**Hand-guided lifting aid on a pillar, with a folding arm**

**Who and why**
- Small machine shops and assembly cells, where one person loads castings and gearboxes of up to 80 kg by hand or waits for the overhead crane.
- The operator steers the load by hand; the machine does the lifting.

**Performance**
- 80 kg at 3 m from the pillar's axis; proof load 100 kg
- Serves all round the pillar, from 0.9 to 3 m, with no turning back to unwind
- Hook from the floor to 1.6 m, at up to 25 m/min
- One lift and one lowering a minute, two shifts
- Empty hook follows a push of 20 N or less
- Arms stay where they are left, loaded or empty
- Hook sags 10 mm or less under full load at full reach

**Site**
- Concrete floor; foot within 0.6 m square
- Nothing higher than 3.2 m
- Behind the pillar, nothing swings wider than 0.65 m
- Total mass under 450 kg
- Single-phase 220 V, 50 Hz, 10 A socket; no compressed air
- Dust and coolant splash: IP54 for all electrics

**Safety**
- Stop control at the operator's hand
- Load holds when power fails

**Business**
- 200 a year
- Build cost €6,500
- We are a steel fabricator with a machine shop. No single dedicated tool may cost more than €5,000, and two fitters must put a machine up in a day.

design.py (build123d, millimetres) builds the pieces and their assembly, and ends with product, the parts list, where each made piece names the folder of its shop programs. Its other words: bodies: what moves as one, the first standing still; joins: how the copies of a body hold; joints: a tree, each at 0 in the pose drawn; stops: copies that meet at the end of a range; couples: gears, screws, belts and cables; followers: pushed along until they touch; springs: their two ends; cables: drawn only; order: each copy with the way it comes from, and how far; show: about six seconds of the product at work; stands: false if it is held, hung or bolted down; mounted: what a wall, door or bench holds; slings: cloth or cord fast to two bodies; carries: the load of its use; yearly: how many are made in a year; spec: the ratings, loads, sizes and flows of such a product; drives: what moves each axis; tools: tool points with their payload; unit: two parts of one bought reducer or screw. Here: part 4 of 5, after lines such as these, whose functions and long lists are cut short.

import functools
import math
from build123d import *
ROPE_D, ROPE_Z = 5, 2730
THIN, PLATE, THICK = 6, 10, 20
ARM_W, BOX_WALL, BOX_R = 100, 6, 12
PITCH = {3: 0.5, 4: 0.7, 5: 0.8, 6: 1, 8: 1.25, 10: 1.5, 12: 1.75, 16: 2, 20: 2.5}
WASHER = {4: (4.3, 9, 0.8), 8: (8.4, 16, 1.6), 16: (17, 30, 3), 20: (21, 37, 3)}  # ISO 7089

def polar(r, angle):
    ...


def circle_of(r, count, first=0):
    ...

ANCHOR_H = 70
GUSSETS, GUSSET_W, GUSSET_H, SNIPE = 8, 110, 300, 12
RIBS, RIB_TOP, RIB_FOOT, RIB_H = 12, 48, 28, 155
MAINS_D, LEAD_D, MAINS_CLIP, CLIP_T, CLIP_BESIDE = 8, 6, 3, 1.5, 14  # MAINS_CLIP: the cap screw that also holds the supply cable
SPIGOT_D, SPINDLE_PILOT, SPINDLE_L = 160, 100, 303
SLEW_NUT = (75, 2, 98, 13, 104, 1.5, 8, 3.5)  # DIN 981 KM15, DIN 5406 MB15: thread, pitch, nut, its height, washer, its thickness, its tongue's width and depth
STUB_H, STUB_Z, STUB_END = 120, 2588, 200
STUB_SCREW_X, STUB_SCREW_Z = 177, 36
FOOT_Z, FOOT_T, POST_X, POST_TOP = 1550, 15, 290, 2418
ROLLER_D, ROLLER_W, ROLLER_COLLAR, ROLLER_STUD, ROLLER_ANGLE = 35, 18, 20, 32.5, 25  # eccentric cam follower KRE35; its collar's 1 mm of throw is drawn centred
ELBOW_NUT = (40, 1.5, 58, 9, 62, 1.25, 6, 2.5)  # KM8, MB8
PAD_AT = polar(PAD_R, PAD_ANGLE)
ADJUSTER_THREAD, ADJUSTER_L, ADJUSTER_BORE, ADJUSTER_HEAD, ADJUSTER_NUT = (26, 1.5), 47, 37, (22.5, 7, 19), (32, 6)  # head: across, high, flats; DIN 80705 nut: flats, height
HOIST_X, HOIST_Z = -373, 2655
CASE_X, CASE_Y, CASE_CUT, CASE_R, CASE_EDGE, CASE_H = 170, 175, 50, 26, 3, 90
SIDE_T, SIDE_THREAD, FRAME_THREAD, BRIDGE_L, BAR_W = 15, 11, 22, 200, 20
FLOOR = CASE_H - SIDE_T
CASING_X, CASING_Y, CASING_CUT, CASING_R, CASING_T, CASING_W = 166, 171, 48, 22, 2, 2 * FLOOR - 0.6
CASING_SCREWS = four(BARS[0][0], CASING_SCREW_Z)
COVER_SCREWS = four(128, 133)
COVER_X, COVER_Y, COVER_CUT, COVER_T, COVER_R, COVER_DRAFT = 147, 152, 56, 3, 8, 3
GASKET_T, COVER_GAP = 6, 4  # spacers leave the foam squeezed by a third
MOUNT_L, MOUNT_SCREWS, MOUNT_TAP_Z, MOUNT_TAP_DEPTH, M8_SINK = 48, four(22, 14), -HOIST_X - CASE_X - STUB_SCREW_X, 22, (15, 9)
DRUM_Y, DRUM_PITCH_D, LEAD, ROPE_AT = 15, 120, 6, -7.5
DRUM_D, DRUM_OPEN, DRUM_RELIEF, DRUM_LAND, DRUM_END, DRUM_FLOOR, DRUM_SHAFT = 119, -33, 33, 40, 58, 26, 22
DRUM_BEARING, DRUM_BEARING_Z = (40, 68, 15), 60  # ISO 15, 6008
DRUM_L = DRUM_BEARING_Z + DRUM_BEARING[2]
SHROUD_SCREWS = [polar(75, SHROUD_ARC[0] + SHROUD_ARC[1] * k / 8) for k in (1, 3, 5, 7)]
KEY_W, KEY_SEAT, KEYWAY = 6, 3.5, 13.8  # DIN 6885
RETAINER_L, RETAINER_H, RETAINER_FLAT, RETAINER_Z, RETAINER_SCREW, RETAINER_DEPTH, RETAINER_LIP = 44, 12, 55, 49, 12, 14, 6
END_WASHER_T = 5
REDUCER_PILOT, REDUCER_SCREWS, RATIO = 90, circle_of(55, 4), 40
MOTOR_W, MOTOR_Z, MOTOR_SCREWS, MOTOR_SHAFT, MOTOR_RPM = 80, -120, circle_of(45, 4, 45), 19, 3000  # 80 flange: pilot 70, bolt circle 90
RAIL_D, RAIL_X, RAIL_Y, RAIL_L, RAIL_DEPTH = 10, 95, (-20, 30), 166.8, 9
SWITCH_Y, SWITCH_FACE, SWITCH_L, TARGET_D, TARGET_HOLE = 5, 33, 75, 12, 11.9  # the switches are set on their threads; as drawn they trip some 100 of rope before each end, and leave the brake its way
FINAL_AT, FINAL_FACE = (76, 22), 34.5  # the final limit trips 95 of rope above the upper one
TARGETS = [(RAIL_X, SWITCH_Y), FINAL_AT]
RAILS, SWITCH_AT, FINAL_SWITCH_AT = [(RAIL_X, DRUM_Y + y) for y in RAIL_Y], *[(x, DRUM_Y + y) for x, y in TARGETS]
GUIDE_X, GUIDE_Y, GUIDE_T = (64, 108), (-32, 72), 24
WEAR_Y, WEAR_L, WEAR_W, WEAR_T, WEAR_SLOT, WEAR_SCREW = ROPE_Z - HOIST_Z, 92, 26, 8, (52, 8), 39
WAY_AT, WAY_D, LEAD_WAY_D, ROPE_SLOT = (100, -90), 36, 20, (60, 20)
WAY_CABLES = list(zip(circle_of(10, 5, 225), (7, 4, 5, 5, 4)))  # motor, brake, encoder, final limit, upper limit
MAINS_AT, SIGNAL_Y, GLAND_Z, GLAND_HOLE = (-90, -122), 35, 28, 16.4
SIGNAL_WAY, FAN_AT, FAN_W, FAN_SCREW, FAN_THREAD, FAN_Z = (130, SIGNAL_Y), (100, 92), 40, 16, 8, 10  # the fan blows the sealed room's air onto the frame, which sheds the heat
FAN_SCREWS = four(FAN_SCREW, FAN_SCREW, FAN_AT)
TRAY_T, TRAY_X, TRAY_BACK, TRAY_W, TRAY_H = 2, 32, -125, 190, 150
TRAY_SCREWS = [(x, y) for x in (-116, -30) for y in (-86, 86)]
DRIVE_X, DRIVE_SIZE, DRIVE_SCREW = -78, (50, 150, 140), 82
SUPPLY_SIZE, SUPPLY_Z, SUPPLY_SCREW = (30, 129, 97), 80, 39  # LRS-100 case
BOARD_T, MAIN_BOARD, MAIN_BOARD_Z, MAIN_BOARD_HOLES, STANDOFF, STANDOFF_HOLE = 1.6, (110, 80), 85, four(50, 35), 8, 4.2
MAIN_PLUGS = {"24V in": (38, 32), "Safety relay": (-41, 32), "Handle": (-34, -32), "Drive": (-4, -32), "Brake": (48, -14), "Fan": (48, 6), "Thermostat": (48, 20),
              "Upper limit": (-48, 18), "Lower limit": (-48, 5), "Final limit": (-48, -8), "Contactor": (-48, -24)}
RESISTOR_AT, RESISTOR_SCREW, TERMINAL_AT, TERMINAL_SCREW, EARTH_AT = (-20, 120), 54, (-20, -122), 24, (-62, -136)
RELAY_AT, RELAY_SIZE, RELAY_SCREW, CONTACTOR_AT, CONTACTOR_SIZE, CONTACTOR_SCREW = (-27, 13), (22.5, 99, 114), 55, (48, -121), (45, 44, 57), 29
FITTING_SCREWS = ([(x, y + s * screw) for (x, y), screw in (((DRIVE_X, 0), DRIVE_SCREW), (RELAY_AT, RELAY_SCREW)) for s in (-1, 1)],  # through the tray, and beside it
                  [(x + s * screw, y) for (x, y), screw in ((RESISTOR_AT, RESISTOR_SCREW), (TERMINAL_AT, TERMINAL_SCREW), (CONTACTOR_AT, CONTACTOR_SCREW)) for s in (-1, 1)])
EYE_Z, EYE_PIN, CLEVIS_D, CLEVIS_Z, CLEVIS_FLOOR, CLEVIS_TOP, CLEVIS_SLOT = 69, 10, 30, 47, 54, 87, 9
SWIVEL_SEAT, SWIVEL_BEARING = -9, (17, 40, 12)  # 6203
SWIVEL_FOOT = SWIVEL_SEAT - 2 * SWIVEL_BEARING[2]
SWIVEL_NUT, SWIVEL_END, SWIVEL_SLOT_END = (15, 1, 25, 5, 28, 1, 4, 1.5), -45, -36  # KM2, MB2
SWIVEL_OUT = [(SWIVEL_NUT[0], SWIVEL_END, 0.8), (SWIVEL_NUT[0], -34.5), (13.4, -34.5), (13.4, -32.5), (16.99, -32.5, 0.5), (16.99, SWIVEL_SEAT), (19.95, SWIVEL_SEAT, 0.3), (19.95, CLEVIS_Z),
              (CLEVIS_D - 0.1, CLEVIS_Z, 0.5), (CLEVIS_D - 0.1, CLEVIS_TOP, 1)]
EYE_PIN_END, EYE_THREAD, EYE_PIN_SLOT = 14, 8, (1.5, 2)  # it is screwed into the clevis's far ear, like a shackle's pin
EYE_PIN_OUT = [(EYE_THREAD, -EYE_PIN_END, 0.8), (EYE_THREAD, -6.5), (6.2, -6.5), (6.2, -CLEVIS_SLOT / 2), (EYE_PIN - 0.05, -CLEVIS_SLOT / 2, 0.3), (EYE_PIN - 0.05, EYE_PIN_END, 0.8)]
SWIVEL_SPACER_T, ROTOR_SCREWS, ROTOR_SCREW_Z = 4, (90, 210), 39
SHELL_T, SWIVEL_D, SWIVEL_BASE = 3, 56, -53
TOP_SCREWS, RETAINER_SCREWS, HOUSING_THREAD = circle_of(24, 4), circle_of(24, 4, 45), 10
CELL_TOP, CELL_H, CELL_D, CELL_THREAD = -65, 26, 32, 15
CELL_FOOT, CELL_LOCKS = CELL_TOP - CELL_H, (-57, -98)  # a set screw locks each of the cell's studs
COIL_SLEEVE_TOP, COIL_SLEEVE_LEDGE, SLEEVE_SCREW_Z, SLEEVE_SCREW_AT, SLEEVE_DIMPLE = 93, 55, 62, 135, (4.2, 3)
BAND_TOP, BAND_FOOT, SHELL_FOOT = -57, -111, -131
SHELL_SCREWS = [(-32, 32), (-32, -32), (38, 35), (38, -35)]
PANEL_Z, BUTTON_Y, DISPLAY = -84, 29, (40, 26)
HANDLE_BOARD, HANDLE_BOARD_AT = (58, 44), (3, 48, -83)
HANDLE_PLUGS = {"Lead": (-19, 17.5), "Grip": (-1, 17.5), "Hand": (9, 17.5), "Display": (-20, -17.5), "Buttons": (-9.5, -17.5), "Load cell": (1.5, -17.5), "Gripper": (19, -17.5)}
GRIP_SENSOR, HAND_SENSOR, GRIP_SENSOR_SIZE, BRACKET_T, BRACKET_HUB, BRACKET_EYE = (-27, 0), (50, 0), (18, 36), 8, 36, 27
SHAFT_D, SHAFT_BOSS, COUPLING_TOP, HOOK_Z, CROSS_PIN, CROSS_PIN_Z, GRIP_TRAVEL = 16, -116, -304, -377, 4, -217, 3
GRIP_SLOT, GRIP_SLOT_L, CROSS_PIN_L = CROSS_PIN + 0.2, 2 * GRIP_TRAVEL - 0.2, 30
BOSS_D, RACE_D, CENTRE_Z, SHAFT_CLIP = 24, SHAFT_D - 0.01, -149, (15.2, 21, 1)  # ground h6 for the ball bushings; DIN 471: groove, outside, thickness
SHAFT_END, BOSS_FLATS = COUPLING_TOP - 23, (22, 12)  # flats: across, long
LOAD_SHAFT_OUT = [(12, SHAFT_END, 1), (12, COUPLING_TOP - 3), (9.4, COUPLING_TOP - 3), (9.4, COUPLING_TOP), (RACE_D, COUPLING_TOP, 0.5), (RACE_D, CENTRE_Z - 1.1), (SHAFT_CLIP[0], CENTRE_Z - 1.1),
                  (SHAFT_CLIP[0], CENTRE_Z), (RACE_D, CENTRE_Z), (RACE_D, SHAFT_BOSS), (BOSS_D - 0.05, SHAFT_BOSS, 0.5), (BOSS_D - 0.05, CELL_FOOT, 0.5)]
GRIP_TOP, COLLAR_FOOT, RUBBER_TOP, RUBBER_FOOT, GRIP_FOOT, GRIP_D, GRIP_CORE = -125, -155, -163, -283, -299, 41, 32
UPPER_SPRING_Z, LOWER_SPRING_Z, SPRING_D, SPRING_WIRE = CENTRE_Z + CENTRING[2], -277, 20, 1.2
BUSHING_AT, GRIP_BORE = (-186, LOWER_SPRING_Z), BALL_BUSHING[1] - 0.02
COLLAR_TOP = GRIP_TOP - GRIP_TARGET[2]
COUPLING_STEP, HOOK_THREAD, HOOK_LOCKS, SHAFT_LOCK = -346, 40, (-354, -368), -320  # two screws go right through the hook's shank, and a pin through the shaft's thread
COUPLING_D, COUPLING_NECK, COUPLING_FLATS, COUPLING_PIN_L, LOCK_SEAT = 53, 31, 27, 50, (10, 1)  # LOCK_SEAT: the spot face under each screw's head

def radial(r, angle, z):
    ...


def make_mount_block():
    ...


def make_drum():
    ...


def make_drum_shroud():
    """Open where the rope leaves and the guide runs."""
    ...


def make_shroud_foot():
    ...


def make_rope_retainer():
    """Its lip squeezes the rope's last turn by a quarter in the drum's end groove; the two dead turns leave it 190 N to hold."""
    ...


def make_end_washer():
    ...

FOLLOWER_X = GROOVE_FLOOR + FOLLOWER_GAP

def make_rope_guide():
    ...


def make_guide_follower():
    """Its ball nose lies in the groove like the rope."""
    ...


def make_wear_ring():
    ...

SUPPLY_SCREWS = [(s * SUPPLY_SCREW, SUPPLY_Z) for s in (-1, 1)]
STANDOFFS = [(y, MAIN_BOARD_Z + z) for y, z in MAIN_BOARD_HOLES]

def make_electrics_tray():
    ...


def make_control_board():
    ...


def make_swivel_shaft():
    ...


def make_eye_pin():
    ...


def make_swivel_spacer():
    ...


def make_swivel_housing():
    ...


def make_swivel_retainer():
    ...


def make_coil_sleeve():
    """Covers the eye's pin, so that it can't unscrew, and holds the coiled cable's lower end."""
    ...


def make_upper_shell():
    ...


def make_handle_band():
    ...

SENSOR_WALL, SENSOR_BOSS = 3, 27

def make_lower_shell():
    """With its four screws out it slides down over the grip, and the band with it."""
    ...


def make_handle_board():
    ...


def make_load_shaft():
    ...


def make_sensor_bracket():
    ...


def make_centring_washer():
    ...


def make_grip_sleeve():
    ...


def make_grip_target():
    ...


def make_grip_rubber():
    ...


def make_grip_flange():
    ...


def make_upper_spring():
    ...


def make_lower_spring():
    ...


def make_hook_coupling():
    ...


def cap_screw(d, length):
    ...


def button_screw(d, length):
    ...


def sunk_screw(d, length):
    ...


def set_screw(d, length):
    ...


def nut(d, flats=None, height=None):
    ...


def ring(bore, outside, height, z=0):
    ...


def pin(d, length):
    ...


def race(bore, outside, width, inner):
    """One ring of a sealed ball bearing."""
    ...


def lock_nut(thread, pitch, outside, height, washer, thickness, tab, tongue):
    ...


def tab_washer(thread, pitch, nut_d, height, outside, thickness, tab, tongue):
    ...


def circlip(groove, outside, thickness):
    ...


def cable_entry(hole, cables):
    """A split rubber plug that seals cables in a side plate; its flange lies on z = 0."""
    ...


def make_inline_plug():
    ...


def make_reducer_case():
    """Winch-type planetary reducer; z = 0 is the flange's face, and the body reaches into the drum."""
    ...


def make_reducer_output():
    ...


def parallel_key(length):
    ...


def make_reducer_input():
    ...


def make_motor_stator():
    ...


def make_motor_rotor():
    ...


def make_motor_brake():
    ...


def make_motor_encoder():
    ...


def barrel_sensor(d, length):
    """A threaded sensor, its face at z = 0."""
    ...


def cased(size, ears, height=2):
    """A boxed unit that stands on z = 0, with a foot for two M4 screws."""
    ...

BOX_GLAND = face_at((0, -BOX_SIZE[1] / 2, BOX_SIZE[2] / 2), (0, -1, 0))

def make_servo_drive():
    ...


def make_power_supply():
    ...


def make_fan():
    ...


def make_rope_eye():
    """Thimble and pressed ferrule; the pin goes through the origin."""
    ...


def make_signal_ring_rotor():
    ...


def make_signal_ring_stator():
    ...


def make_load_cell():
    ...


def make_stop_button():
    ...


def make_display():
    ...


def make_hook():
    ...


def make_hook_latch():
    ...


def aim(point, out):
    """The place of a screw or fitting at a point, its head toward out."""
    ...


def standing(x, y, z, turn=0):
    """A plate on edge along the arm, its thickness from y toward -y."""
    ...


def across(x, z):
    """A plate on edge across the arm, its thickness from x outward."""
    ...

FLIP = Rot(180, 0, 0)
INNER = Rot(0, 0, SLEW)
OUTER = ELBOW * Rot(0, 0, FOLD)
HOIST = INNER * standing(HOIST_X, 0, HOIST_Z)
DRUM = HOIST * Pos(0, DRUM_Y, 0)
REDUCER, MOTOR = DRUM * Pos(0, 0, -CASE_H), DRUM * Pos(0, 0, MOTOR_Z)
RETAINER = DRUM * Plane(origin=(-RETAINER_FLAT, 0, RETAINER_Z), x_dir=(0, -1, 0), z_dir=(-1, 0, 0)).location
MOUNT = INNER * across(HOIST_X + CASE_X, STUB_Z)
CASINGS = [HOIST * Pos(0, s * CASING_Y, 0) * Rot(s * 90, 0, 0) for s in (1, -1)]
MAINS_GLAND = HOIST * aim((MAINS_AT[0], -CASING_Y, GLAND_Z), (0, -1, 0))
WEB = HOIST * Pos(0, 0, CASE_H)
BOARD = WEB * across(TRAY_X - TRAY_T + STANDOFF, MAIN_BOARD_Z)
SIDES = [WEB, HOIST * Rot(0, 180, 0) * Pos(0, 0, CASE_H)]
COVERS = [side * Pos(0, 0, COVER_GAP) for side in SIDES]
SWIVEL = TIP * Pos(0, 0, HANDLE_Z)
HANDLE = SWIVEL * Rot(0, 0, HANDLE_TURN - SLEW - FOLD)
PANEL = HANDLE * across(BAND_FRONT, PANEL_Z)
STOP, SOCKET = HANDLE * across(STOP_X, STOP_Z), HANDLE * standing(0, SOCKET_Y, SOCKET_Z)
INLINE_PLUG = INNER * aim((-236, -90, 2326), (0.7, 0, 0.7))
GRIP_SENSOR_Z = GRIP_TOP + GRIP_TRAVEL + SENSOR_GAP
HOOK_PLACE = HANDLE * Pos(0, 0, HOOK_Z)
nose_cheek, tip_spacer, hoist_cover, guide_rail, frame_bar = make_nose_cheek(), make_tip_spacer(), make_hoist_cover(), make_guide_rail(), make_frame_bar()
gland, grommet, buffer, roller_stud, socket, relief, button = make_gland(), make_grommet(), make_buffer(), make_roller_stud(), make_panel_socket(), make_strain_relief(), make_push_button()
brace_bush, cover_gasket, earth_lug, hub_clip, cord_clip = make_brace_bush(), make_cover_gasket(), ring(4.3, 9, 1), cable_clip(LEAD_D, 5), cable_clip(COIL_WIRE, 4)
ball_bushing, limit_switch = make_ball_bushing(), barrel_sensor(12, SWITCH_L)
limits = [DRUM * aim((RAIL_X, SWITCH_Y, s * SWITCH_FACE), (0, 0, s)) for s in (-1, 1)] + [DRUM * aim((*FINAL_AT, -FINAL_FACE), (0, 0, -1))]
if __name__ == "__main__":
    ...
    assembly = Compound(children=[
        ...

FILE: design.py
        *[place * Pos(x, y) * FLIP * button_screw(4, 10) for place in CASINGS for x, y in CASING_SCREWS],  # Casing screw, thread lock
        *[place * cover_gasket for place in SIDES],  # Cover gasket
        *[place * Pos(x, y) * ring(4.3, 8, COVER_GAP) for place in SIDES for x, y in COVER_SCREWS],  # Cover spacer
        *[place * hoist_cover for place in COVERS],  # Hoist cover
        *[place * cable_entry(WAY_D, WAY_CABLES) for place in (WEB * Pos(*WAY_AT), HOIST * Pos(*WAY_AT, -CASE_H) * Rot(0, 0, 90) * FLIP)],  # Motor cable entry
        WEB * Pos(*MAINS_AT) * cable_entry(LEAD_WAY_D, [((0, 0), MAINS_D)]),  # Supply cable entry-1
        WEB * Pos(*SIGNAL_WAY) * cable_entry(LEAD_WAY_D, [((0, 0), LEAD_D)]),  # Lead entry-1
        *[place * Pos(x, y, COVER_T) * ring(*WASHER[4]) for place in COVERS for x, y in COVER_SCREWS],  # Cover washer
        *[place * Pos(x, y, COVER_T + WASHER[4][2]) * button_screw(4, 16) for place in COVERS for x, y in COVER_SCREWS],  # Cover screw
        MOUNT * make_mount_block(),  # Mount block-1
        *[MOUNT * Pos(x, y, MOUNT_L - M8_SINK[1]) * cap_screw(8, 55) for x, y in MOUNT_SCREWS],  # Block screw
        *[INNER * aim((-STUB_SCREW_X, s * ARM_W / 2, STUB_Z + z), (0, s, 0)) * cap_screw(12, 25) for s in (-1, 1) for z in (-STUB_SCREW_Z, STUB_SCREW_Z)],  # Mount screw, thread lock
        REDUCER * make_reducer_case(),  # Reducer case-1
        REDUCER * make_reducer_output(),  # Reducer output-1
        REDUCER * make_reducer_input(),  # Reducer input-1
        *[REDUCER * Pos(x, y, -12) * FLIP * cap_screw(8, 25) for x, y in REDUCER_SCREWS],  # Reducer screw, thread lock
        MOTOR * make_motor_stator(),  # Motor stator-1
        MOTOR * make_motor_rotor(),  # Motor rotor-1
        MOTOR * Pos(MOTOR_SHAFT / 2 - KEY_SEAT, 0, 7) * parallel_key(25),  # Motor key-1
        MOTOR * make_motor_brake(),  # Motor brake-1
        MOTOR * make_motor_encoder(),  # Motor encoder-1
        *[MOTOR * Pos(x, y, -8) * FLIP * cap_screw(6, 20) for x, y in MOTOR_SCREWS],  # Motor screw, thread lock
        DRUM * make_drum_shroud(),  # Drum shroud-1
        DRUM * Pos(0, 0, -FLOOR) * make_shroud_foot(),  # Shroud foot-1
        *[DRUM * Pos(x, y, THIN - FLOOR) * cap_screw(4, 12) for x, y in SHROUD_SCREWS],  # Shroud screw, thread lock
        DRUM * make_drum(),  # Drum-1
        DRUM * Pos(DRUM_SHAFT / 2 - KEY_SEAT, 0, DRUM_FLOOR + 4) * parallel_key(36),  # Drum key-1
        DRUM * Pos(0, 0, DRUM_BEARING_Z) * race(*DRUM_BEARING, True),  # Drum bearing inner ring-1
        DRUM * Pos(0, 0, DRUM_BEARING_Z) * race(*DRUM_BEARING, False),  # Drum bearing outer ring-1
        DRUM * Pos(0, 0, DRUM_L) * make_end_washer(),  # End washer-1
        DRUM * Pos(0, 0, DRUM_L + END_WASHER_T) * sunk_screw(8, 25),  # Drum screw, thread lock-1
        RETAINER * make_rope_retainer(),  # Rope retainer-1
        *[RETAINER * Pos(x, y, RETAINER_H) * ring(8.4, 13, 0.8) for x, y in circle_of(RETAINER_SCREW, 2)],  # Retainer lock washer
        *[RETAINER * Pos(x, y, RETAINER_H + 0.8) * cap_screw(8, 25) for x, y in circle_of(RETAINER_SCREW, 2)],  # Retainer screw
        *[DRUM * Pos(RAIL_X, y, 0) * guide_rail for y in RAIL_Y],  # Guide rail
        DRUM * Pos(0, 0, ROPE_AT) * make_rope_guide(),  # Rope guide-1
        DRUM * across(FOLLOWER_X, ROPE_AT - LEAD / 4) * make_guide_follower(),  # Guide follower-1
        *[DRUM * Pos(x, y, ROPE_AT - GUIDE_T / 2) * pin(TARGET_D, GUIDE_T) for x, y in TARGETS],  # Switch target
        *[place * limit_switch for place in limits],  # Limit switch
        *[place * Pos(0, 0, CASE_H - face) * nut(12, 17, 4) for place, face in zip(limits, (SWITCH_FACE, SWITCH_FACE, FINAL_FACE))],  # Switch nut
        INNER * across(HOIST_X + CASE_X, ROPE_Z) * make_wear_ring(),  # Wear ring-1
        *[INNER * across(HOIST_X + CASE_X + WEAR_T, ROPE_Z) * Pos(x, y) * cap_screw(4, 16) for x, y in circle_of(WEAR_SCREW, 2)],  # Wear ring screw
        MAINS_GLAND * gland,  # Cable gland-2
        MAINS_GLAND * Pos(0, 0, -CASING_T - 5) * nut(16, 22, 5),  # Gland nut-1
        HOIST * aim((CASE_X, SIGNAL_Y, GLAND_Z), (1, 0, 0)) * gland,  # Cable gland-3
        INLINE_PLUG * make_inline_plug(),  # Inline plug-1
        WEB * make_electrics_tray(),  # Electrics tray-1
        *[WEB * Pos(x, y, TRAY_T) * cap_screw(4, 10) for x, y in TRAY_SCREWS],  # Tray screw, thread lock
        WEB * Pos(DRIVE_X, 0, TRAY_T) * make_servo_drive(),  # Servo drive-1
        WEB * Pos(*RELAY_AT, TRAY_T) * cased(RELAY_SIZE, (0, RELAY_SCREW)),  # Safety relay-1
        *[WEB * Pos(x, y, TRAY_T + 2) * cap_screw(4, 10) for x, y in FITTING_SCREWS[0]],  # Fitting screw, thread lock
        WEB * Pos(*RESISTOR_AT) * cased((92, 40, 20), (RESISTOR_SCREW, 0)),  # Braking resistor-1
        WEB * Pos(*TERMINAL_AT) * cased((36, 40, 60), (TERMINAL_SCREW, 0)),  # Mains breaker-1
        WEB * Pos(*CONTACTOR_AT) * cased(CONTACTOR_SIZE, (CONTACTOR_SCREW, 0)),  # Contactor-1
        *[WEB * Pos(x, y, 2) * cap_screw(4, 10) for x, y in FITTING_SCREWS[1]],  # Fitting screw, thread lock
        WEB * Pos(*EARTH_AT) * earth_lug,  # Earth lug-1
        WEB * Pos(*EARTH_AT, 1) * cap_screw(4, 10),  # Earth screw-1
        WEB * Pos(TRAY_X - TRAY_T, 0, SUPPLY_Z) * make_power_supply(),  # Power supply-1
        *[WEB * aim((TRAY_X, y, z), (1, 0, 0)) * button_screw(3, 5) for y, z in SUPPLY_SCREWS],  # Supply screw
        *[WEB * aim((TRAY_X - TRAY_T, y, z), (1, 0, 0)) * ring(3, STANDOFF_HOLE, STANDOFF) for y, z in STANDOFFS],  # Standoff
        BOARD * make_control_board(),  # Control board-1
        *[BOARD * Pos(x, y, BOARD_T) * button_screw(3, 6) for x, y in MAIN_BOARD_HOLES],  # Board screw
        *[WEB * Pos(x, y) * ring(3.2, 6, FAN_Z) for x, y in FAN_SCREWS],  # Fan spacer
        WEB * Pos(*FAN_AT, FAN_Z) * make_fan(),  # Fan-1
        *[WEB * Pos(x, y, FAN_Z + 10) * cap_screw(3, 25) for x, y in FAN_SCREWS],  # Fan screw
        SWIVEL * Pos(0, 0, EYE_Z) * make_rope_eye(),  # Rope eye-1
        SWIVEL * standing(0, 0, EYE_Z) * make_eye_pin(),  # Eye pin-1
        SWIVEL * make_swivel_shaft(),  # Swivel shaft-1
        SWIVEL * make_coil_sleeve(),  # Coil sleeve-1
        SWIVEL * radial(CLEVIS_D / 2 - SLEEVE_DIMPLE[1] + 12, SLEEVE_SCREW_AT, SLEEVE_SCREW_Z).location * set_screw(4, 12),  # Sleeve screw-1
        SWIVEL * make_signal_ring_rotor(),  # Signal slip ring rotor-1
        *[SWIVEL * radial(SWIVEL_OUT[7][0] / 2 + 5, a, ROTOR_SCREW_Z).location * set_screw(4, 5) for a in ROTOR_SCREWS],  # Rotor screw
        HANDLE * make_signal_ring_stator(),  # Signal slip ring stator-1
        *[SWIVEL * Pos(0, 0, SWIVEL_FOOT + k * SWIVEL_BEARING[2]) * race(*SWIVEL_BEARING, True) for k in (0, 1)],  # Swivel bearing inner ring
        *[SWIVEL * Pos(0, 0, SWIVEL_FOOT + k * SWIVEL_BEARING[2]) * race(*SWIVEL_BEARING, False) for k in (0, 1)],  # Swivel bearing outer ring
        SWIVEL * Pos(0, 0, SWIVEL_FOOT - SWIVEL_SPACER_T) * make_swivel_spacer(),  # Swivel spacer-1
        SWIVEL * Pos(0, 0, SWIVEL_FOOT - SWIVEL_SPACER_T) * FLIP * tab_washer(*SWIVEL_NUT),  # Swivel tab washer-1
        SWIVEL * Pos(0, 0, SWIVEL_FOOT - SWIVEL_SPACER_T - SWIVEL_NUT[5]) * FLIP * lock_nut(*SWIVEL_NUT),  # Swivel nut, thread lock-1
        HANDLE * make_swivel_housing(),  # Swivel housing-1
        HANDLE * make_swivel_retainer(),  # Swivel retainer-1
        *[HANDLE * Pos(x, y, SWIVEL_BASE - 8) * FLIP * cap_screw(4, 16) for x, y in RETAINER_SCREWS],  # Swivel screw, thread lock
        HANDLE * Pos(0, 0, CELL_FOOT) * make_load_cell(),  # Load cell-1
        HANDLE * make_load_shaft(),  # Load shaft-1
        HANDLE * radial(6 + 20, 180, CELL_LOCKS[0]).location * set_screw(5, 20),  # Upper stud lock screw-1
        HANDLE * radial(6 + 6, 0, CELL_LOCKS[1]).location * set_screw(5, 6),  # Lower stud lock screw-1
        HANDLE * make_upper_shell(),  # Upper shell-1
        *[HANDLE * Pos(x, y) * cap_screw(4, 10) for x, y in TOP_SCREWS],  # Top screw
        *[HANDLE * Pos(x, y, BAND_TOP) * FLIP * ring(3, 4, 4, -4) for x, y in SHELL_SCREWS],  # Shell insert
        HANDLE * make_handle_band(),  # Handle band-1
        HANDLE * make_lower_shell(),  # Lower shell-1
        *[HANDLE * Pos(x, y, BAND_TOP - 6) * FLIP * cap_screw(3, 10) for x, y in SHELL_SCREWS],  # Shell screw
        HANDLE * standing(*HANDLE_BOARD_AT) * make_handle_board(),  # Handle board-1
        PANEL * make_display(),  # Display-1
        *[PANEL * Pos(s * BUTTON_Y, 0) * button for s in (-1, 1)],  # Push button
        *[PANEL * Pos(s * BUTTON_Y, 0, -SHELL_T - 3) * Rot(0, 0, 30) * nut(12, 14, 3) for s in (-1, 1)],  # Panel nut
        STOP * make_stop_button(),  # Stop button-1
        STOP * Pos(0, 0, -SHELL_T - 4) * nut(16, 19, 4),  # Stop button nut-1
        SOCKET * socket,  # Side socket-1
        SOCKET * Pos(0, 0, -SHELL_T - 3) * nut(12, 14, 3),  # Panel nut-3
        HANDLE * Pos(0, 0, SHAFT_BOSS) * make_sensor_bracket(),  # Sensor bracket-1
        HANDLE * radial(LOAD_SHAFT_OUT[-1][0] / 2 + 6, 0, SHAFT_BOSS + BRACKET_T / 2).location * set_screw(4, 6),  # Bracket screw-1
        HANDLE * Pos(*GRIP_SENSOR, GRIP_SENSOR_Z) * barrel_sensor(*GRIP_SENSOR_SIZE),  # Grip sensor-1
        HANDLE * Pos(*GRIP_SENSOR, SHAFT_BOSS + BRACKET_T) * Rot(0, 0, 30) * nut(18, 24, 4),  # Sensor nut-1
        HANDLE * Pos(*HAND_SENSOR, GRIP_TOP) * barrel_sensor(12, 30),  # Hand sensor-1
        *[HANDLE * Pos(*HAND_SENSOR, z) * nut(12, 17, 4) for z in (BAND_FOOT, BAND_FOOT - SENSOR_WALL - 4)],  # Switch nut
        HANDLE * make_grip_sleeve(),  # Grip sleeve-1
        HANDLE * Pos(0, 0, COLLAR_TOP) * make_grip_target(),  # Grip target-1
        HANDLE * make_grip_rubber(),  # Grip rubber-1
        HANDLE * make_grip_flange(),  # Grip flange-1
        *[HANDLE * Pos(0, 0, z) * ball_bushing for z in BUSHING_AT],  # Ball bushing
        HANDLE * standing(0, CROSS_PIN_L / 2, CROSS_PIN_Z) * pin(CROSS_PIN, CROSS_PIN_L),  # Cross pin-1
        HANDLE * Pos(0, 0, CENTRE_Z - SHAFT_CLIP[2]) * circlip(*SHAFT_CLIP),  # Shaft circlip-1
        HANDLE * Pos(0, 0, CENTRE_Z) * make_centring_washer(),  # Centring washer-1
        HANDLE * Pos(0, 0, UPPER_SPRING_Z) * make_upper_spring(),  # Upper spring-1
        HANDLE * Pos(0, 0, COUPLING_TOP) * make_lower_spring(),  # Lower spring-1
        HANDLE * make_hook_coupling(),  # Hook coupling-1
        HANDLE * standing(0, COUPLING_PIN_L / 2, SHAFT_LOCK) * pin(CROSS_PIN, COUPLING_PIN_L),  # Coupling pin-1
        HOOK_PLACE * make_hook(),  # Hook-1
        HOOK_PLACE * make_hook_latch(),  # Hook latch-1
        *[HANDLE * radial(COUPLING_NECK / 2 - LOCK_SEAT[1], 180, z).location * cap_screw(5, 30) for z in HOOK_LOCKS],  # Hook lock screw
    ])


# ================================================================ the product
def each(name, count, first=1):
    return [f"{name}-{k}" for k in range(first, first + count)]


def point(place, *at):
    return list((place * Pos(*at)).position)


def way(place, *toward):
    return list(((place * Pos(*toward)).position - place.position).normalized())


def run(body, place, *stations):
    """Points of a cable on one body: each a position and a direction."""
    return [[body, point(place, *at), way(place, *toward)] for at, toward in stations]


def main_plug(name, toward=1):
    """A lead's end on the control board: it leaves the plug (1) or arrives there (-1)."""
    return run("inner arm", BOARD, ((*MAIN_PLUGS[name], BOARD_T + 2), (0, 0, toward)))


def handle_plug(name):
    return run("handle", HANDLE * standing(*HANDLE_BOARD_AT), ((*HANDLE_PLUGS[name], BOARD_T + 1), (0, 0, -1)))


def made(material, finish, names, **more):
    return {name: {"folder": name.lower().replace(" ", "_"), "material": material, "finish": finish, **more} for name in names}


def bought(name, finish="zinc steel", **more):
    return {"bought": name, "finish": finish, **more}


def thread(male, d, pitch, start, end):
    return {"male": male, "d": d, "pitch": pitch, "from": list(start), "to": list(end)}


def axial(male, d, pitch, z0, z1, at=(0, 0)):
    return thread(male, d, pitch, (*at, z0), (*at, z1))


def put(names, toward=None, travel=60, **more):
    return {"put": [names] if isinstance(names, str) else names, **({"from": list(toward), "travel": travel} if toward else {}), **more}


def group(name, *steps):
    return {"group": name, "steps": list(steps)}


def joined(kind, host, *names):
    return [[name, host, kind] for name in names]


YELLOW, BLUE, BLACK, GREY, DARK = "#eda311 paint", "#1c3c9c paint", "black plastic", "#6a7384 plastic", "blackened steel"
S235, S355, C45, FREE_STEEL, ALUMINIUM, ACETAL = "mild steel S235", "structural steel S355", "steel C45", "free-cutting steel 11SMnPb30", "aluminium 6061-T6", "acetal (POM)"
SERVO = "AC servo motor, 80 flange, 220 V 750 W 3000 rpm, 2.39 N m rated, 7.2 N m peak, spring brake 24 V 3.2 N m, 17-bit absolute encoder"
GEARBOX = "planetary reducer 40:1, winch type, 90 body, 110 N m"
MAINS_RING, SIGNAL_RING = "capsule slip ring, 3 ways, 250 V 10 A, with leads of 2.5 and 1.5 m", "through-bore slip ring, bore 20, 8 ways, 24 V 2 A"
FOLLOWER, HOOK = "eccentric cam follower KRE35, sealed", "forged shank hook 0.25 t, M16, with safety latch"

PIECES = {
    **made(S235, YELLOW, ["Base plate", "Base gusset", "Column pipe", "Column flange", "Flange rib", "Spindle plate", "Head tube", "Head ring", "Head cap", "Inner tube", "Rear stub", "Arm gusset",
                          "Rear gusset", "Cable tube", "End plate", "Upper fork plate", "Lower fork plate", "Fork post", "Fork strap", "Fork gusset", "Rope hoop", "Jack block", "Brace post", "Foot plate",
                          "Foot back", "Foot gusset", "Elbow hub", "Outer tube", "Damper lug", "Root gusset", "Tube cap", "Nose cheek", "Nose front", "Nose shelf", "Parking eye", "Root strap", "Rope keeper"]),
    **made(S355, YELLOW, ["Brace plate", "Post bush"]),
    **made(S355, "zinc steel", ["Brace bush"]),
    **made(S235, "zinc steel", ["Sheave yoke", "Grip target", "Sensor bracket", "Centring washer", "Drum shroud", "Shroud foot"]),
    **made("alloy steel 42CrMo4", DARK, ["Load shaft"]),
    **made(C45, DARK, ["Spindle", "Elbow pin", "Thrust pin", "Elbow spacer", "Elbow sleeve", "Tip pin", "Drum", "Rope retainer"]),
    **made(C45, "zinc steel", ["Elbow sheave", "Tip sheave", "Swivel shaft", "Eye pin", "Swivel retainer"]),
    **made(FREE_STEEL, "zinc steel", ["Sheave riser", "Tip spacer", "End washer", "Swivel spacer", "Damper adjuster"]),
    **made("hardened shaft steel", "steel", ["Guide rail"]),
    **made("galvanised steel DX51D", "zinc steel", ["Electrics tray"]),
    **made(ALUMINIUM, "aluminium", ["Brace spacer", "Mount block", "Bearing seat", "Frame bar", "Swivel housing", "Hook coupling"]),
    **made(ALUMINIUM, BLUE, ["Coil anchor", "Motor plate", "Bearing plate", "Hoist bridge"]),
    **made(ALUMINIUM, "black paint", ["Grip sleeve", "Grip flange"]),
    **made("aluminium 5052-H32", BLUE, ["Upper casing", "Lower casing"]),
    **made("phosphor bronze", "bronze", ["Guide follower"]),
    **made("ABS V0", GREY, ["Hoist cover"]),
    **made("PC V0", "clear", ["Lead guard"]),
    **made(ACETAL, BLACK, ["Anchor lid", "Rope guide", "Wear ring", "Coil sleeve", "Roller guard"]),
    **made("phenolic laminate", "brown plastic", ["Damper pad"]),
    **made("PA12", "#2450b8 plastic", ["Upper shell", "Lower shell"]),
    **made("PA12", "#26262a plastic", ["Handle band"]),
    **made("rubber EPDM", "black rubber", ["Grip rubber", "Cap gasket"]),
    **made("foam", "black rubber", ["Foot pad", "Bolt pad"]),
    **made("spring steel", "steel", ["Upper spring", "Lower spring"]),
    **made("FR4", "green plastic", ["Control board", "Handle board"]),
    "Anchor stud": bought("chemical anchor stud M20, the length above the floor", hosted=True, threads=[axial(True, 20, 2.5, 0, ANCHOR_H)]),  # the rest of it is bonded in the concrete
    "Anchor washer": bought("ISO7089 M20"), "Anchor nut": bought("ISO4032 M20"),
    "Spindle screw, thread lock": bought("ISO4762 M12x40", DARK), "Flange washer": bought("ISO7089 M16"), "Flange bolt": bought("ISO4017 M16x40"),
    "Slew bearing cone": bought("tapered roller bearing 30216, 80 x 140 x 28.25", "steel", grams=1050), "Slew bearing cup": bought("tapered roller bearing 30216, 80 x 140 x 28.25", "steel", grams=550),
    "Slew seal": bought("radial shaft seal 100 x 140 x 12", "black rubber", material="rubber NBR"),
    "Slew tab washer": bought("tab washer MB15", "steel"), "Slew lock nut": bought("bearing lock nut KM15", "steel", threads=[axial(False, *SLEW_NUT[:2], 0, SLEW_NUT[3])]),
    "Mains slip ring stator": bought(MAINS_RING, BLACK, grams=70), "Mains slip ring rotor": bought(MAINS_RING, BLACK, grams=30),
    "Slip ring screw": bought("ISO7380 M4x10"), "Slip ring drive screw": bought("ISO4017 M5x35"), "Cap screw": bought("ISO7380 M6x16"),
    "Cable gland": bought("GLAND M16", BLACK), "Grommet": bought("rubber grommet, hole 18, wall 6", "black rubber", material="rubber EPDM"),
    "Supply box": bought("IP65 box with two-pole circuit breaker and residual-current trip 250 V 10 A 30 mA, and earth terminals", "light grey plastic", grams=420,
                         threads=[axial(False, 16, 1.5, 0, 10), thread(False, 16, 1.5, BOX_GLAND.origin, BOX_GLAND.offset(-10).origin)]),
    "Box screw": bought("ISO4762 M4x10"), "Cap earth screw": bought("ISO4762 M4x6"),
    "Supply clip": bought("P-clip 8 mm"), "Cable clip": bought("P-clip 6 mm"), "Clip bolt": bought("ISO4017 M8x20"), "Clip nut": bought("ISO4032 M8"),
    "Mains plug": bought("mains plug 250 V 10 A, earthed", BLACK, grams=60), "Inline plug": bought("inline plug and socket 250 V 15 A, three poles, IP67", BLACK, grams=110),
    "Buffer": bought("rubber buffer strip 26 x 22 x 64 on a steel insert", "black rubber", material="rubber NR"), "Buffer screw": bought("ISO4762 M5x12", DARK),
    "Brace washer": bought("ISO7089 M16"), "Brace bolt": bought("ISO4017 M16x140"), "Brace nut": bought("ISO4032 M16"), "Foot screw": bought("ISO4762 M6x16"),
    "Jack screw": bought("ISO4017 M12x40"), "Jack lock nut": bought("ISO4035 M12"),
    "Guard screw": bought("ISO4762 M5x25"), "Edge pad": bought("soft foam edge profile for 6 mm plate, 540 long", "black rubber", material="foam"),
    "Roller stud": bought(FOLLOWER, "steel", threads=[axial(True, 16, 1.5, FOOT_T, ROLLER_STUD)]), "Roller": bought(FOLLOWER, "steel"), "Roller washer": bought("ISO7089 M16"),
    "Roller nut": bought("hexagon nut DIN 934 M16x1.5", threads=[axial(False, 16, 1.5, 0, 13)]),
    "Keeper screw, thread lock": bought("ISO10642 M6x16", DARK),
    "Yoke bush": bought("flanged PTFE-lined steel bush ISO 3547, 20 x 23 x 16.5", "bronze", material="phosphor bronze"), "Yoke circlip": bought("circlip DIN 471 20 x 1.2", DARK, material="spring steel", flexible=True),
    "Elbow bearing cone": bought("tapered roller bearing 30209, 45 x 85 x 20.75", "steel", grams=320), "Elbow bearing cup": bought("tapered roller bearing 30209, 45 x 85 x 20.75", "steel", grams=160),
    "Elbow seal": bought("radial shaft seal 55 x 85 x 8", "black rubber", material="rubber NBR"),
    "Elbow tab washer": bought("tab washer MB8", "steel"), "Elbow lock nut": bought("bearing lock nut KM8", DARK, threads=[axial(False, *ELBOW_NUT[:2], 0, ELBOW_NUT[3])]),
    "Sheave bearing inner ring": bought("BEARING 6200", "steel"), "Sheave bearing outer ring": bought("BEARING 6200", "steel"),
    "Sheave bolt": bought("ISO4762 M10x30"),  # it goes in with thread lock
    "Sheave circlip": bought("circlip DIN 472 30 x 1.2", DARK, material="spring steel", flexible=True), "Tip sheave circlip": bought("circlip DIN 472 35 x 1.5", DARK, material="spring steel", flexible=True),
    "Damper lock nut": bought("flat nut DIN 80705 M26x1.5", threads=[axial(False, *ADJUSTER_THREAD, 0, ADJUSTER_NUT[1])]),
    "Damper spring": bought("die spring ISO 10243, extra heavy, hole 20, 25 free, 293 N/mm", "yellow paint", material="spring steel", grams=28),
    "Hub clip": bought("P-clip 6 mm"), "Hub clip screw": bought("ISO7380 M5x8"), "Cord clip": bought("P-clip 7 mm"), "Cord clip screw": bought("ISO7380 M4x16"), "Tip shim": bought("shim ring DIN 988 15 x 21 x 2", "steel"),
    "Tip bearing inner ring": bought("BEARING 6202", "steel"), "Tip bearing outer ring": bought("BEARING 6202", "steel"), "Circlip": bought("circlip DIN 471 15 x 1", DARK, material="spring steel", flexible=True),
    "Anchor screw": bought("ISO4762 M4x16"), "Lid screw": bought("ISO7380 M4x16"),
    "Panel socket": bought("M12 panel socket, 8 pins, 30 V 2 A, potted back with leads", "nickel", grams=14, threads=[axial(True, 12, 1, 0, -12), axial(True, 12, 1, 3, 9)]),
    "Side socket": bought("M12 panel socket for a gripper, push-pull, 4 pins, 30 V 2 A", "nickel", grams=14, threads=[axial(True, 12, 1, 0, -12)]),
    "Lead plug": bought("M12 cable plug, 8 pins, 30 V 2 A", BLACK, grams=16, threads=[axial(False, 12, 1, 0, 5.5)]),
    "Strain relief": bought("strain relief bush for 7 mm cable", BLACK, material="PA6"),
    "Coiled cable": bought("coiled PUR control cord, 8 x 0.25, coil 107", "black rubber", material="TPU", grams=420),

    "Frame dowel": bought("ISO2338 6x20", "steel"), "Bridge screw": bought("ISO4762 M8x30", DARK), "Bar screw": bought("ISO10642 M8x30", DARK), "Seat screw": bought("ISO10642 M6x25"),
    "Gland nut": bought("gland lock nut M16x1.5", BLACK, threads=[axial(False, 16, 1.5, 0, 5)]), "Casing screw, thread lock": bought("ISO7380 M4x10", DARK), "Cover washer": bought("ISO7089 M4", DARK), "Cover screw": bought("ISO7380 M4x16", DARK),
    "Cover gasket": bought("self-adhesive soft EPDM foam strip 7 x 6", "black rubber", material="foam"), "Cover spacer": bought("spacer 4.3 x 8 x 4", "nickel"),
    **{name: bought(f"split cable entry grommet, hole {d}, wall 15, for {cables} mm", "black rubber", material="rubber EPDM") for name, d, cables in (
        ("Motor cable entry", WAY_D, "7, 5, 5, 4 and 4"), ("Supply cable entry", LEAD_WAY_D, MAINS_D), ("Lead entry", LEAD_WAY_D, LEAD_D))},
    "Block screw": bought("ISO4762 M8x55"), "Mount screw, thread lock": bought("ISO4762 M12x25", DARK),
    "Reducer case": bought(GEARBOX, DARK, grams=2600, threads=[axial(False, 6, 1, MOTOR_Z + CASE_H, MOTOR_Z + CASE_H + 14, at) for at in MOTOR_SCREWS]),
    "Reducer output": bought(GEARBOX, "steel", grams=1300, threads=[axial(False, 8, 1.25, CASE_H + DRUM_FLOOR + 44, CASE_H + DRUM_FLOOR + 24)]),
    "Reducer input": bought(GEARBOX, "steel", grams=250), "Reducer screw, thread lock": bought("ISO4762 M8x25"),
    "Motor stator": bought(SERVO, "black paint", grams=1900), "Motor rotor": bought(SERVO, "steel", grams=850), "Motor brake": bought(SERVO, "black paint", grams=700), "Motor encoder": bought(SERVO, BLACK, grams=120),
    "Motor screw, thread lock": bought("ISO4762 M6x20"), "Motor key": bought("parallel key DIN 6885 B 6 x 6 x 25", "steel"), "Drum key": bought("parallel key DIN 6885 B 6 x 6 x 36", "steel"),
    "Drum bearing inner ring": bought("ball bearing 6008-2RS, 40 x 68 x 15", "steel", grams=80), "Drum bearing outer ring": bought("ball bearing 6008-2RS, 40 x 68 x 15", "steel", grams=115),
    "Drum screw, thread lock": bought("ISO10642 M8x25"), "Retainer lock washer": bought("serrated lock washer M8", DARK), "Retainer screw": bought("ISO4762 M8x25"), "Switch target": bought("grooved pin ISO 8740 12 x 24", "steel"),
    "Limit switch": bought("inductive limit switch M12x1, 24 V PNP, normally closed, 4 mm, IP67", "nickel", grams=35, threads=[axial(True, 12, 1, 1, SWITCH_L - 4)]),
    "Switch nut": bought("sensor lock nut M12x1", "nickel", threads=[axial(False, 12, 1, 0, 4)]), "Wear ring screw": bought("ISO4762 M4x16"), "Shroud screw, thread lock": bought("ISO4762 M4x12"),
    "Tray screw, thread lock": bought("ISO4762 M4x10"), "Fitting screw, thread lock": bought("ISO4762 M4x10"), "Earth screw": bought("ISO4762 M4x10"), "Earth lug": bought("earth ring terminal M4", "brass"),
    "Servo drive": bought("servo drive 220 V 750 W, 5.5 A rated, 17 A peak, RS-485 with watchdog, safe torque off, over-travel inputs, brake and ready outputs", "dark grey plastic", grams=950),
    "Safety relay": bought("emergency stop relay 24 V, two channels with cross-short check, monitored reset, force-guided contacts 6 A: two at once, two after 0.3 s", "yellow plastic", grams=220),
    "Contactor": bought("mini contactor, two poles 250 V 9 A, coil 24 V 2.4 W with suppressor, mirror contact", "light grey plastic", grams=210),
    "Braking resistor": bought("aluminium-clad braking resistor 50 ohm 100 W with thermostat, normally closed, 80 C", "aluminium", grams=190),
    "Mains breaker": bought("two-pole circuit breaker 250 V 10 A with earth terminal", "white plastic", grams=180),
    "Power supply": bought("switching power supply 220 V to 24 V 100 W", "aluminium", grams=340, threads=[thread(False, 3, 0.5, (0, y, 0), (-4, y, 0)) for y in (-SUPPLY_SCREW, SUPPLY_SCREW)]),
    "Supply screw": bought("ISO7380 M3x5"), "Standoff": bought("STANDOFF M3x8"), "Board screw": bought("ISO7380 M3x6"),
    "Fan": bought("fan 40 x 10, 24 V 1.5 W", BLACK, grams=15), "Fan spacer": bought("spacer 3.2 x 6 x 10", "nickel"), "Fan screw": bought("ISO4762 M3x25"),
    "Rope eye": bought("thimble and pressed ferrule for 5 mm wire rope", "stainless steel"), "Sleeve screw": bought("ISO4026 M4x12", DARK), "Rotor screw": bought("ISO4026 M4x5", DARK),
    "Signal slip ring rotor": bought(SIGNAL_RING, "aluminium", grams=40, threads=[thread(False, 4, 0.7, (*polar(15, a), ROTOR_SCREW_Z), (*polar(10, a), ROTOR_SCREW_Z)) for a in ROTOR_SCREWS]),
    "Signal slip ring stator": bought(SIGNAL_RING, BLACK, grams=90),
    "Swivel bearing inner ring": bought("BEARING 6203", "steel"), "Swivel bearing outer ring": bought("BEARING 6203", "steel"),
    "Swivel nut, thread lock": bought("bearing lock nut KM2", "steel", threads=[axial(False, *SWIVEL_NUT[:2], 0, SWIVEL_NUT[3])]), "Swivel tab washer": bought("tab washer MB2", "steel"),
    "Upper stud lock screw": bought("ISO4026 M5x20", DARK), "Lower stud lock screw": bought("ISO4026 M5x6", DARK), "Swivel screw, thread lock": bought("ISO4762 M4x16"), "Top screw": bought("ISO4762 M4x10"),
    "Load cell": bought("inline tension load cell 200 kg, M12 studs, 2 mV/V", "stainless steel", grams=150, threads=[axial(True, 12, 1.75, 0, -12), axial(True, 12, 1.75, CELL_H, CELL_H + 12)]),  # both studs go in with thread lock
    "Shell insert": bought("INSERT M3x4", "brass"), "Shell screw": bought("ISO4762 M3x10"),
    "Display": bought("OLED display module 5 V, I2C, with bezel 40 x 26", "#9fc43a plastic", grams=12),
    "Push button": bought("push button 12 mm, 24 V, IP65", BLACK, grams=8, threads=[axial(True, 12, 1, 0, -10)]), "Panel nut": bought("panel nut M12x1", "nickel", threads=[axial(False, 12, 1, 0, 3)]),
    "Stop button": bought("emergency stop button 16 mm, latching, two normally closed contacts, 24 V 2 A", "red plastic", grams=18, threads=[axial(True, 16, 1, 0, -12)]),
    "Stop button nut": bought("panel nut M16x1", BLACK, threads=[axial(False, 16, 1, 0, 4)]),
    "Grip sensor": bought("analogue inductive sensor M18x1, 24 V, flush, 0 to 8 mm", "nickel", grams=35, threads=[axial(True, 18, 1, 1, GRIP_SENSOR_SIZE[1] - 4)]),
    "Sensor nut": bought("sensor lock nut M18x1", "nickel", threads=[axial(False, 18, 1, 0, 4)]), "Bracket screw": bought("ISO4026 M4x6", DARK),
    "Ball bushing": bought("linear ball bushing KH1630, 16 x 24 x 30", "steel", grams=28), "Shaft circlip": bought("circlip DIN 471 16 x 1", DARK, material="spring steel", flexible=True),
    "Hand sensor": bought("reflective photoelectric sensor M12x1, 24 V", "nickel", grams=20, threads=[axial(True, 12, 1, 1, 26)]), "Cross pin": bought("coiled spring pin ISO 8750 4 x 30", "steel"),
    "Hook": bought(HOOK, "#b3261e paint", material="alloy steel 42CrMo4", threads=[axial(True, 16, 2, 0, HOOK_THREAD)]), "Hook latch": bought(HOOK),
    "Hook lock screw": bought("ISO4762 M5x30", DARK),  # they go in with thread lock
    "Coupling pin": bought("coiled spring pin ISO 8750 4 x 50", "steel"),
}
PIECES["Spindle"]["threads"] = [axial(True, *SLEW_NUT[:2], 287, SPINDLE_L)]
PIECES["Load shaft"]["threads"] = [axial(True, 12, 1.75, COUPLING_TOP - 3, SHAFT_END)]
PIECES["Damper adjuster"]["threads"] = [axial(True, *ADJUSTER_THREAD, 0, ADJUSTER_L - ADJUSTER_HEAD[1])]
PIECES["Damper lug"]["threads"] = [axial(False, *ADJUSTER_THREAD, 0, THICK, PAD_AT)]
PIECES["Hook coupling"]["threads"] = [axial(False, 12, 1.75, COUPLING_TOP, COUPLING_TOP - 24)]
PIECES["Grip sleeve"]["threads"] = [axial(True, 30, 1.5, GRIP_FOOT, RUBBER_FOOT - 3)]
PIECES["Bearing plate"]["threads"] = [axial(False, 12, 1, 0, SIDE_T, SWITCH_AT)]
PIECES["Motor plate"]["threads"] = [axial(False, 12, 1, 0, SIDE_T, at) for at in (SWITCH_AT, FINAL_SWITCH_AT)]
PIECES["Swivel shaft"]["threads"] = [axial(True, *SWIVEL_NUT[:2], SWIVEL_END, SWIVEL_OUT[1][1]), thread(False, EYE_THREAD, PITCH[EYE_THREAD], (0, CLEVIS_SLOT / 2, EYE_Z), (0, CLEVIS_D / 2, EYE_Z))]
PIECES["Eye pin"]["threads"] = [axial(True, EYE_THREAD, PITCH[EYE_THREAD], -EYE_PIN_END, EYE_PIN_OUT[1][1])]
PIECES["Sensor bracket"]["threads"] = [axial(False, GRIP_SENSOR_SIZE[0], 1, 0, BRACKET_T, GRIP_SENSOR)]
PIECES["Grip flange"]["threads"] = [axial(False, 30, 1.5, GRIP_FOOT, RUBBER_FOOT)]

INNER_WELDMENT = ["Head tube-1", "Head ring-1", "Inner tube-1", "Rear stub-1", "Arm gusset-1", "Rear gusset-1", *each("Cable tube", 2), "End plate-1", "Upper fork plate-1", "Lower fork plate-1",
                  "Fork post-1", "Fork strap-1", *each("Fork gusset", 2), "Rope hoop-1", "Jack block-1"]
BODIES = {
    "column": [],
    "inner arm": [
        *INNER_WELDMENT, *each("Slew bearing cup", 2), "Slew seal-1", "Mains slip ring rotor-1", "Head cap-1", *each("Cap screw", 6), "Slip ring drive screw-1", "Lead guard-1", *each("Grommet", 2), "Cable gland-5", "Cable clip-1",
        "Clip bolt-1", "Clip nut-1", *each("Buffer", 2), *each("Buffer screw", 4), *each("Brace plate", 2), "Brace post-1", *each("Brace spacer", 2), "Thrust pin-1", *each("Brace washer", 14),
        *each("Brace bolt", 7), *each("Brace nut", 7), "Foot plate-1", "Foot back-1", "Foot gusset-1", *each("Foot screw", 4), *each("Roller stud", 2), *each("Roller washer", 2), *each("Roller nut", 2),
        "Elbow pin-1", *each("Keeper screw, thread lock", 2), "Elbow spacer-1", "Elbow sleeve-1", *each("Elbow bearing cone", 2), "Elbow tab washer-1", "Elbow lock nut-1", "Yoke circlip-1",
        "Drum shroud-1", "Shroud foot-1", *each("Shroud screw, thread lock", 4), "Safety relay-1", "Contactor-1", "Motor plate-1", "Bearing plate-1", "Bearing seat-1", *each("Seat screw", 4),
        "Hoist bridge-1", *each("Frame dowel", 4), *each("Bridge screw", 6), *each("Frame bar", 4), *each("Bar screw", 8), "Upper casing-1", "Lower casing-1", *each("Casing screw, thread lock", 8), "Gland nut-1",
        *each("Hoist cover", 2), *each("Cover washer", 8), *each("Cover screw", 8), "Mount block-1", *each("Block screw", 4), *each("Mount screw, thread lock", 4), "Reducer case-1",
        *each("Reducer screw, thread lock", 4), "Motor stator-1", "Motor brake-1", "Motor encoder-1", *each("Motor screw, thread lock", 4), "Drum bearing outer ring-1", *each("Guide rail", 2), *each("Limit switch", 3),
        *each("Switch nut", 3), "Wear ring-1", *each("Wear ring screw", 2), *each("Cable gland", 2, 2), "Electrics tray-1", *each("Tray screw, thread lock", 4), "Servo drive-1",
        *each("Fitting screw, thread lock", 10), "Braking resistor-1", "Mains breaker-1", "Earth lug-1", "Earth screw-1", "Power supply-1", *each("Supply screw", 2), *each("Standoff", 4), "Control board-1",
        *each("Board screw", 4), "Fan-1", *each("Fan screw", 4), *each("Fan spacer", 4), *each("Cover gasket", 2), *each("Cover spacer", 8), *each("Motor cable entry", 2),
        "Supply cable entry-1", "Lead entry-1", "Earth lug-3", "Cap earth screw-1", "Supply clip-1", *each("Brace bush", 2), *each("Post bush", 3), "Jack screw-1", "Jack lock nut-1",
        "Cap gasket-1", "Roller guard-1", *each("Guard screw", 3), "Foot pad-1", *each("Edge pad", 4), *each("Bolt pad", 2)],
    "sheave yoke": ["Sheave yoke-1", "Yoke bush-1", *each("Sheave bearing inner ring", 2), *each("Sheave riser", 2), *each("Sheave bolt", 2)],
    **{f"roller {k}": [f"Roller-{k}"] for k in (1, 2)},
    **{f"elbow sheave {k}": [f"Elbow sheave-{k}", f"Sheave bearing outer ring-{k}", f"Sheave circlip-{k}"] for k in (1, 2)},
    "drum": ["Drum-1", "Reducer output-1", "Drum key-1", "Drum bearing inner ring-1", "End washer-1", "Drum screw, thread lock-1", "Rope retainer-1", *each("Retainer lock washer", 2), *each("Retainer screw", 2)],
    "connector": ["Inline plug-1"],
    "motor rotor": ["Motor rotor-1", "Motor key-1", "Reducer input-1"],
    "rope guide": ["Rope guide-1", "Guide follower-1", *each("Switch target", 2)],
    "outer arm": [
        "Elbow hub-1", "Outer tube-1", "Damper lug-1", "Root gusset-1", "Root strap-1", "Rope keeper-1", *each("Cable tube", 3, 3), "Tube cap-1", *each("Nose cheek", 2), "Nose front-1", "Nose shelf-1", *each("Elbow bearing cup", 2),
        *each("Elbow seal", 2), "Damper spring-1", "Damper adjuster-1", "Damper lock nut-1", *each("Hub clip", 2), *each("Hub clip screw", 2), *each("Tip bearing inner ring", 2), *each("Tip spacer", 2),
        "Tip pin-1", "Tip shim-1", "Circlip-1", "Cord clip-1", "Coil anchor-1", *each("Anchor screw", 8), "Anchor lid-1", *each("Lid screw", 3), "Panel socket-1", "Lead plug-1", "Strain relief-1", "Coiled cable-1"],
    "damper pad": ["Damper pad-1"],
    "tip sheave": ["Tip sheave-1", *each("Tip bearing outer ring", 2), "Tip sheave circlip-1"],
    "rope end": ["Rope eye-1", "Eye pin-1", "Swivel shaft-1", "Coil sleeve-1", "Sleeve screw-1", "Strain relief-2", "Signal slip ring rotor-1", *each("Swivel bearing inner ring", 2), "Swivel spacer-1",
                 "Swivel tab washer-1", "Swivel nut, thread lock-1", *each("Rotor screw", 2), "Cord clip-2", "Cord clip screw-1"],
    "handle": [
        "Swivel housing-1", *each("Swivel bearing outer ring", 2), "Signal slip ring stator-1", "Swivel retainer-1", *each("Swivel screw, thread lock", 4), "Load cell-1", "Load shaft-1", "Upper shell-1",
        *each("Top screw", 4), *each("Shell insert", 4), "Handle band-1", "Lower shell-1", *each("Shell screw", 4), "Handle board-1", "Display-1", *each("Push button", 2), *each("Panel nut", 3),
        "Stop button-1", "Stop button nut-1", "Side socket-1", "Grip sensor-1", "Hand sensor-1", *each("Switch nut", 2, 4), "Cross pin-1", "Upper spring-1", "Lower spring-1", "Hook coupling-1",
        "Coupling pin-1", "Hook-1", *each("Hook lock screw", 2), "Upper stud lock screw-1", "Lower stud lock screw-1", "Sensor bracket-1", "Bracket screw-1", "Sensor nut-1", "Shaft circlip-1"],
    "centring washer": ["Centring washer-1"],
    "hook latch": ["Hook latch-1"],
    "grip": ["Grip sleeve-1", "Grip target-1", "Grip rubber-1", "Grip flange-1", *each("Ball bushing", 2)],
}

JOINS = [  # all welds are MIG fillets
    *joined("weld", "Base plate-1", "Column pipe-1", *each("Base gusset", GUSSETS)),
    *joined("weld", "Column pipe-1", "Column flange-1", "Parking eye-1", *each("Base gusset", GUSSETS), *each("Flange rib", RIBS)),
    *joined("weld", "Column flange-1", *each("Flange rib", RIBS)),
    *joined("weld", "Head tube-1", "Head ring-1", "Inner tube-1", "Rear stub-1", "Arm gusset-1", "Rear gusset-1"),
    *joined("weld", "Inner tube-1", "Arm gusset-1", "End plate-1", "Upper fork plate-1", "Fork strap-1", "Jack block-1", *each("Cable tube", 2)),
    *joined("weld", "Brace post-1", *each("Post bush", 3)),
    *joined("weld", "Rear stub-1", "Rear gusset-1"),
    *joined("weld", "End plate-1", "Lower fork plate-1", "Upper fork plate-1", "Fork post-1", "Fork strap-1", *each("Fork gusset", 2)),
    *joined("weld", "Upper fork plate-1", "Fork post-1", "Rope hoop-1"),
    *joined("weld", "Lower fork plate-1", "Fork post-1", "Fork gusset-2"),
    *joined("weld", "Fork strap-1", "Fork gusset-1"),
    *joined("weld", "Foot plate-1", "Foot back-1", "Foot gusset-1"), *joined("weld", "Foot back-1", "Foot gusset-1"),
    *joined("weld", "Elbow hub-1", "Outer tube-1", "Damper lug-1", "Root gusset-1"),
    *joined("weld", "Outer tube-1", "Root gusset-1", "Tube cap-1", *each("Nose cheek", 2), *each("Cable tube", 3, 3)),
    *joined("weld", "Root gusset-1", "Damper lug-1", "Root strap-1"), *joined("weld", "Rope keeper-1", *each("Nose cheek", 2)),
    *joined("weld", "Nose front-1", *each("Nose cheek", 2)), *joined("weld", "Nose shelf-1", *each("Nose cheek", 2)), ["Drum shroud-1", "Shroud foot-1", "weld"],
    *joined("press", "Head tube-1", *each("Slew bearing cup", 2), "Slew seal-1"), ["Yoke bush-1", "Sheave yoke-1", "press"],
    *joined("press", "Elbow hub-1", *each("Elbow bearing cup", 2), *each("Elbow seal", 2)),
    *[[f"Sheave bearing outer ring-{k}", f"Elbow sheave-{k}", "press"] for k in (1, 2)], *joined("press", "Tip sheave-1", *each("Tip bearing outer ring", 2)),
    ["Strain relief-1", "Anchor lid-1", "snap"], ["Strain relief-2", "Coil sleeve-1", "snap"], *joined("clamp", "Coiled cable-1", *each("Cord clip", 2)), ["Lead guard-1", "Head tube-1", "rests"],
    *joined("press", "Hoist bridge-1", *each("Frame dowel", 4)), ["Drum bearing inner ring-1", "Drum-1", "press"], ["Drum bearing outer ring-1", "Bearing seat-1", "press"],
    *joined("press", "Rope guide-1", "Guide follower-1", *each("Switch target", 2)), *joined("press", "Electrics tray-1", *each("Standoff", 4)),
    *joined("press", "Bearing plate-1", "Motor cable entry-1", "Supply cable entry-1", "Lead entry-1"), ["Motor cable entry-2", "Motor plate-1", "press"],  # ribbed, and drawn at their fitted size
    ["Cover gasket-1", "Bearing plate-1", "glue"], ["Cover gasket-2", "Motor plate-1", "glue"], ["Cap gasket-1", "Head ring-1", "glue"], ["Foot pad-1", "Foot plate-1", "glue"],
    *joined("glue", "Brace plate-1", *each("Edge pad", 2), "Bolt pad-1"), *joined("glue", "Brace plate-2", *each("Edge pad", 2, 3), "Bolt pad-2"),
    *joined("press", "Upper shell-1", *each("Shell insert", 4)),  # they are melted in
    ["Display-1", "Handle band-1", "glue"], ["Cross pin-1", "Load shaft-1", "press"], ["Coupling pin-1", "Hook coupling-1", "press"], *joined("glue", "Grip sleeve-1", "Grip rubber-1", "Grip target-1"),
    *joined("press", "Grip sleeve-1", *each("Ball bushing", 2)),
]

ABOVE, BELOW = (0, 0, 1), (0, 0, -1)
AHEAD, BEHIND, LEFT, RIGHT = way(INNER, 1, 0, 0), way(INNER, -1, 0, 0), way(INNER, 0, 1, 0), way(INNER, 0, -1, 0)
TIPWARD, ROOTWARD, TIP_LEFT, TIP_RIGHT = way(OUTER, 1, 0, 0), way(OUTER, -1, 0, 0), way(OUTER, 0, 1, 0), way(OUTER, 0, -1, 0)
FRONT, BACK, SIDE, FAR_SIDE = way(HANDLE, 1, 0, 0), way(HANDLE, -1, 0, 0), way(HANDLE, 0, -1, 0), way(HANDLE, 0, 1, 0)


def bearing(name, k):
    return [f"{name} inner ring-{k}", f"{name} outer ring-{k}"]


def taper(name, k):
    return [f"{name} cone-{k}", f"{name} cup-{k}"]


ORDER = [  # the weldments are machined and painted before anything is fitted to them, and a tapered bearing's cup is pressed in before its cone is laid in
    put("Base plate-1"), put("Column pipe-1", ABOVE), put(each("Base gusset", GUSSETS), ABOVE, 30), put("Column flange-1", ABOVE),
    *[put(f"Flange rib-{k + 1}", (x, y, 0), 300) for k, (x, y) in enumerate(circle_of(1, RIBS, 180 / RIBS))],
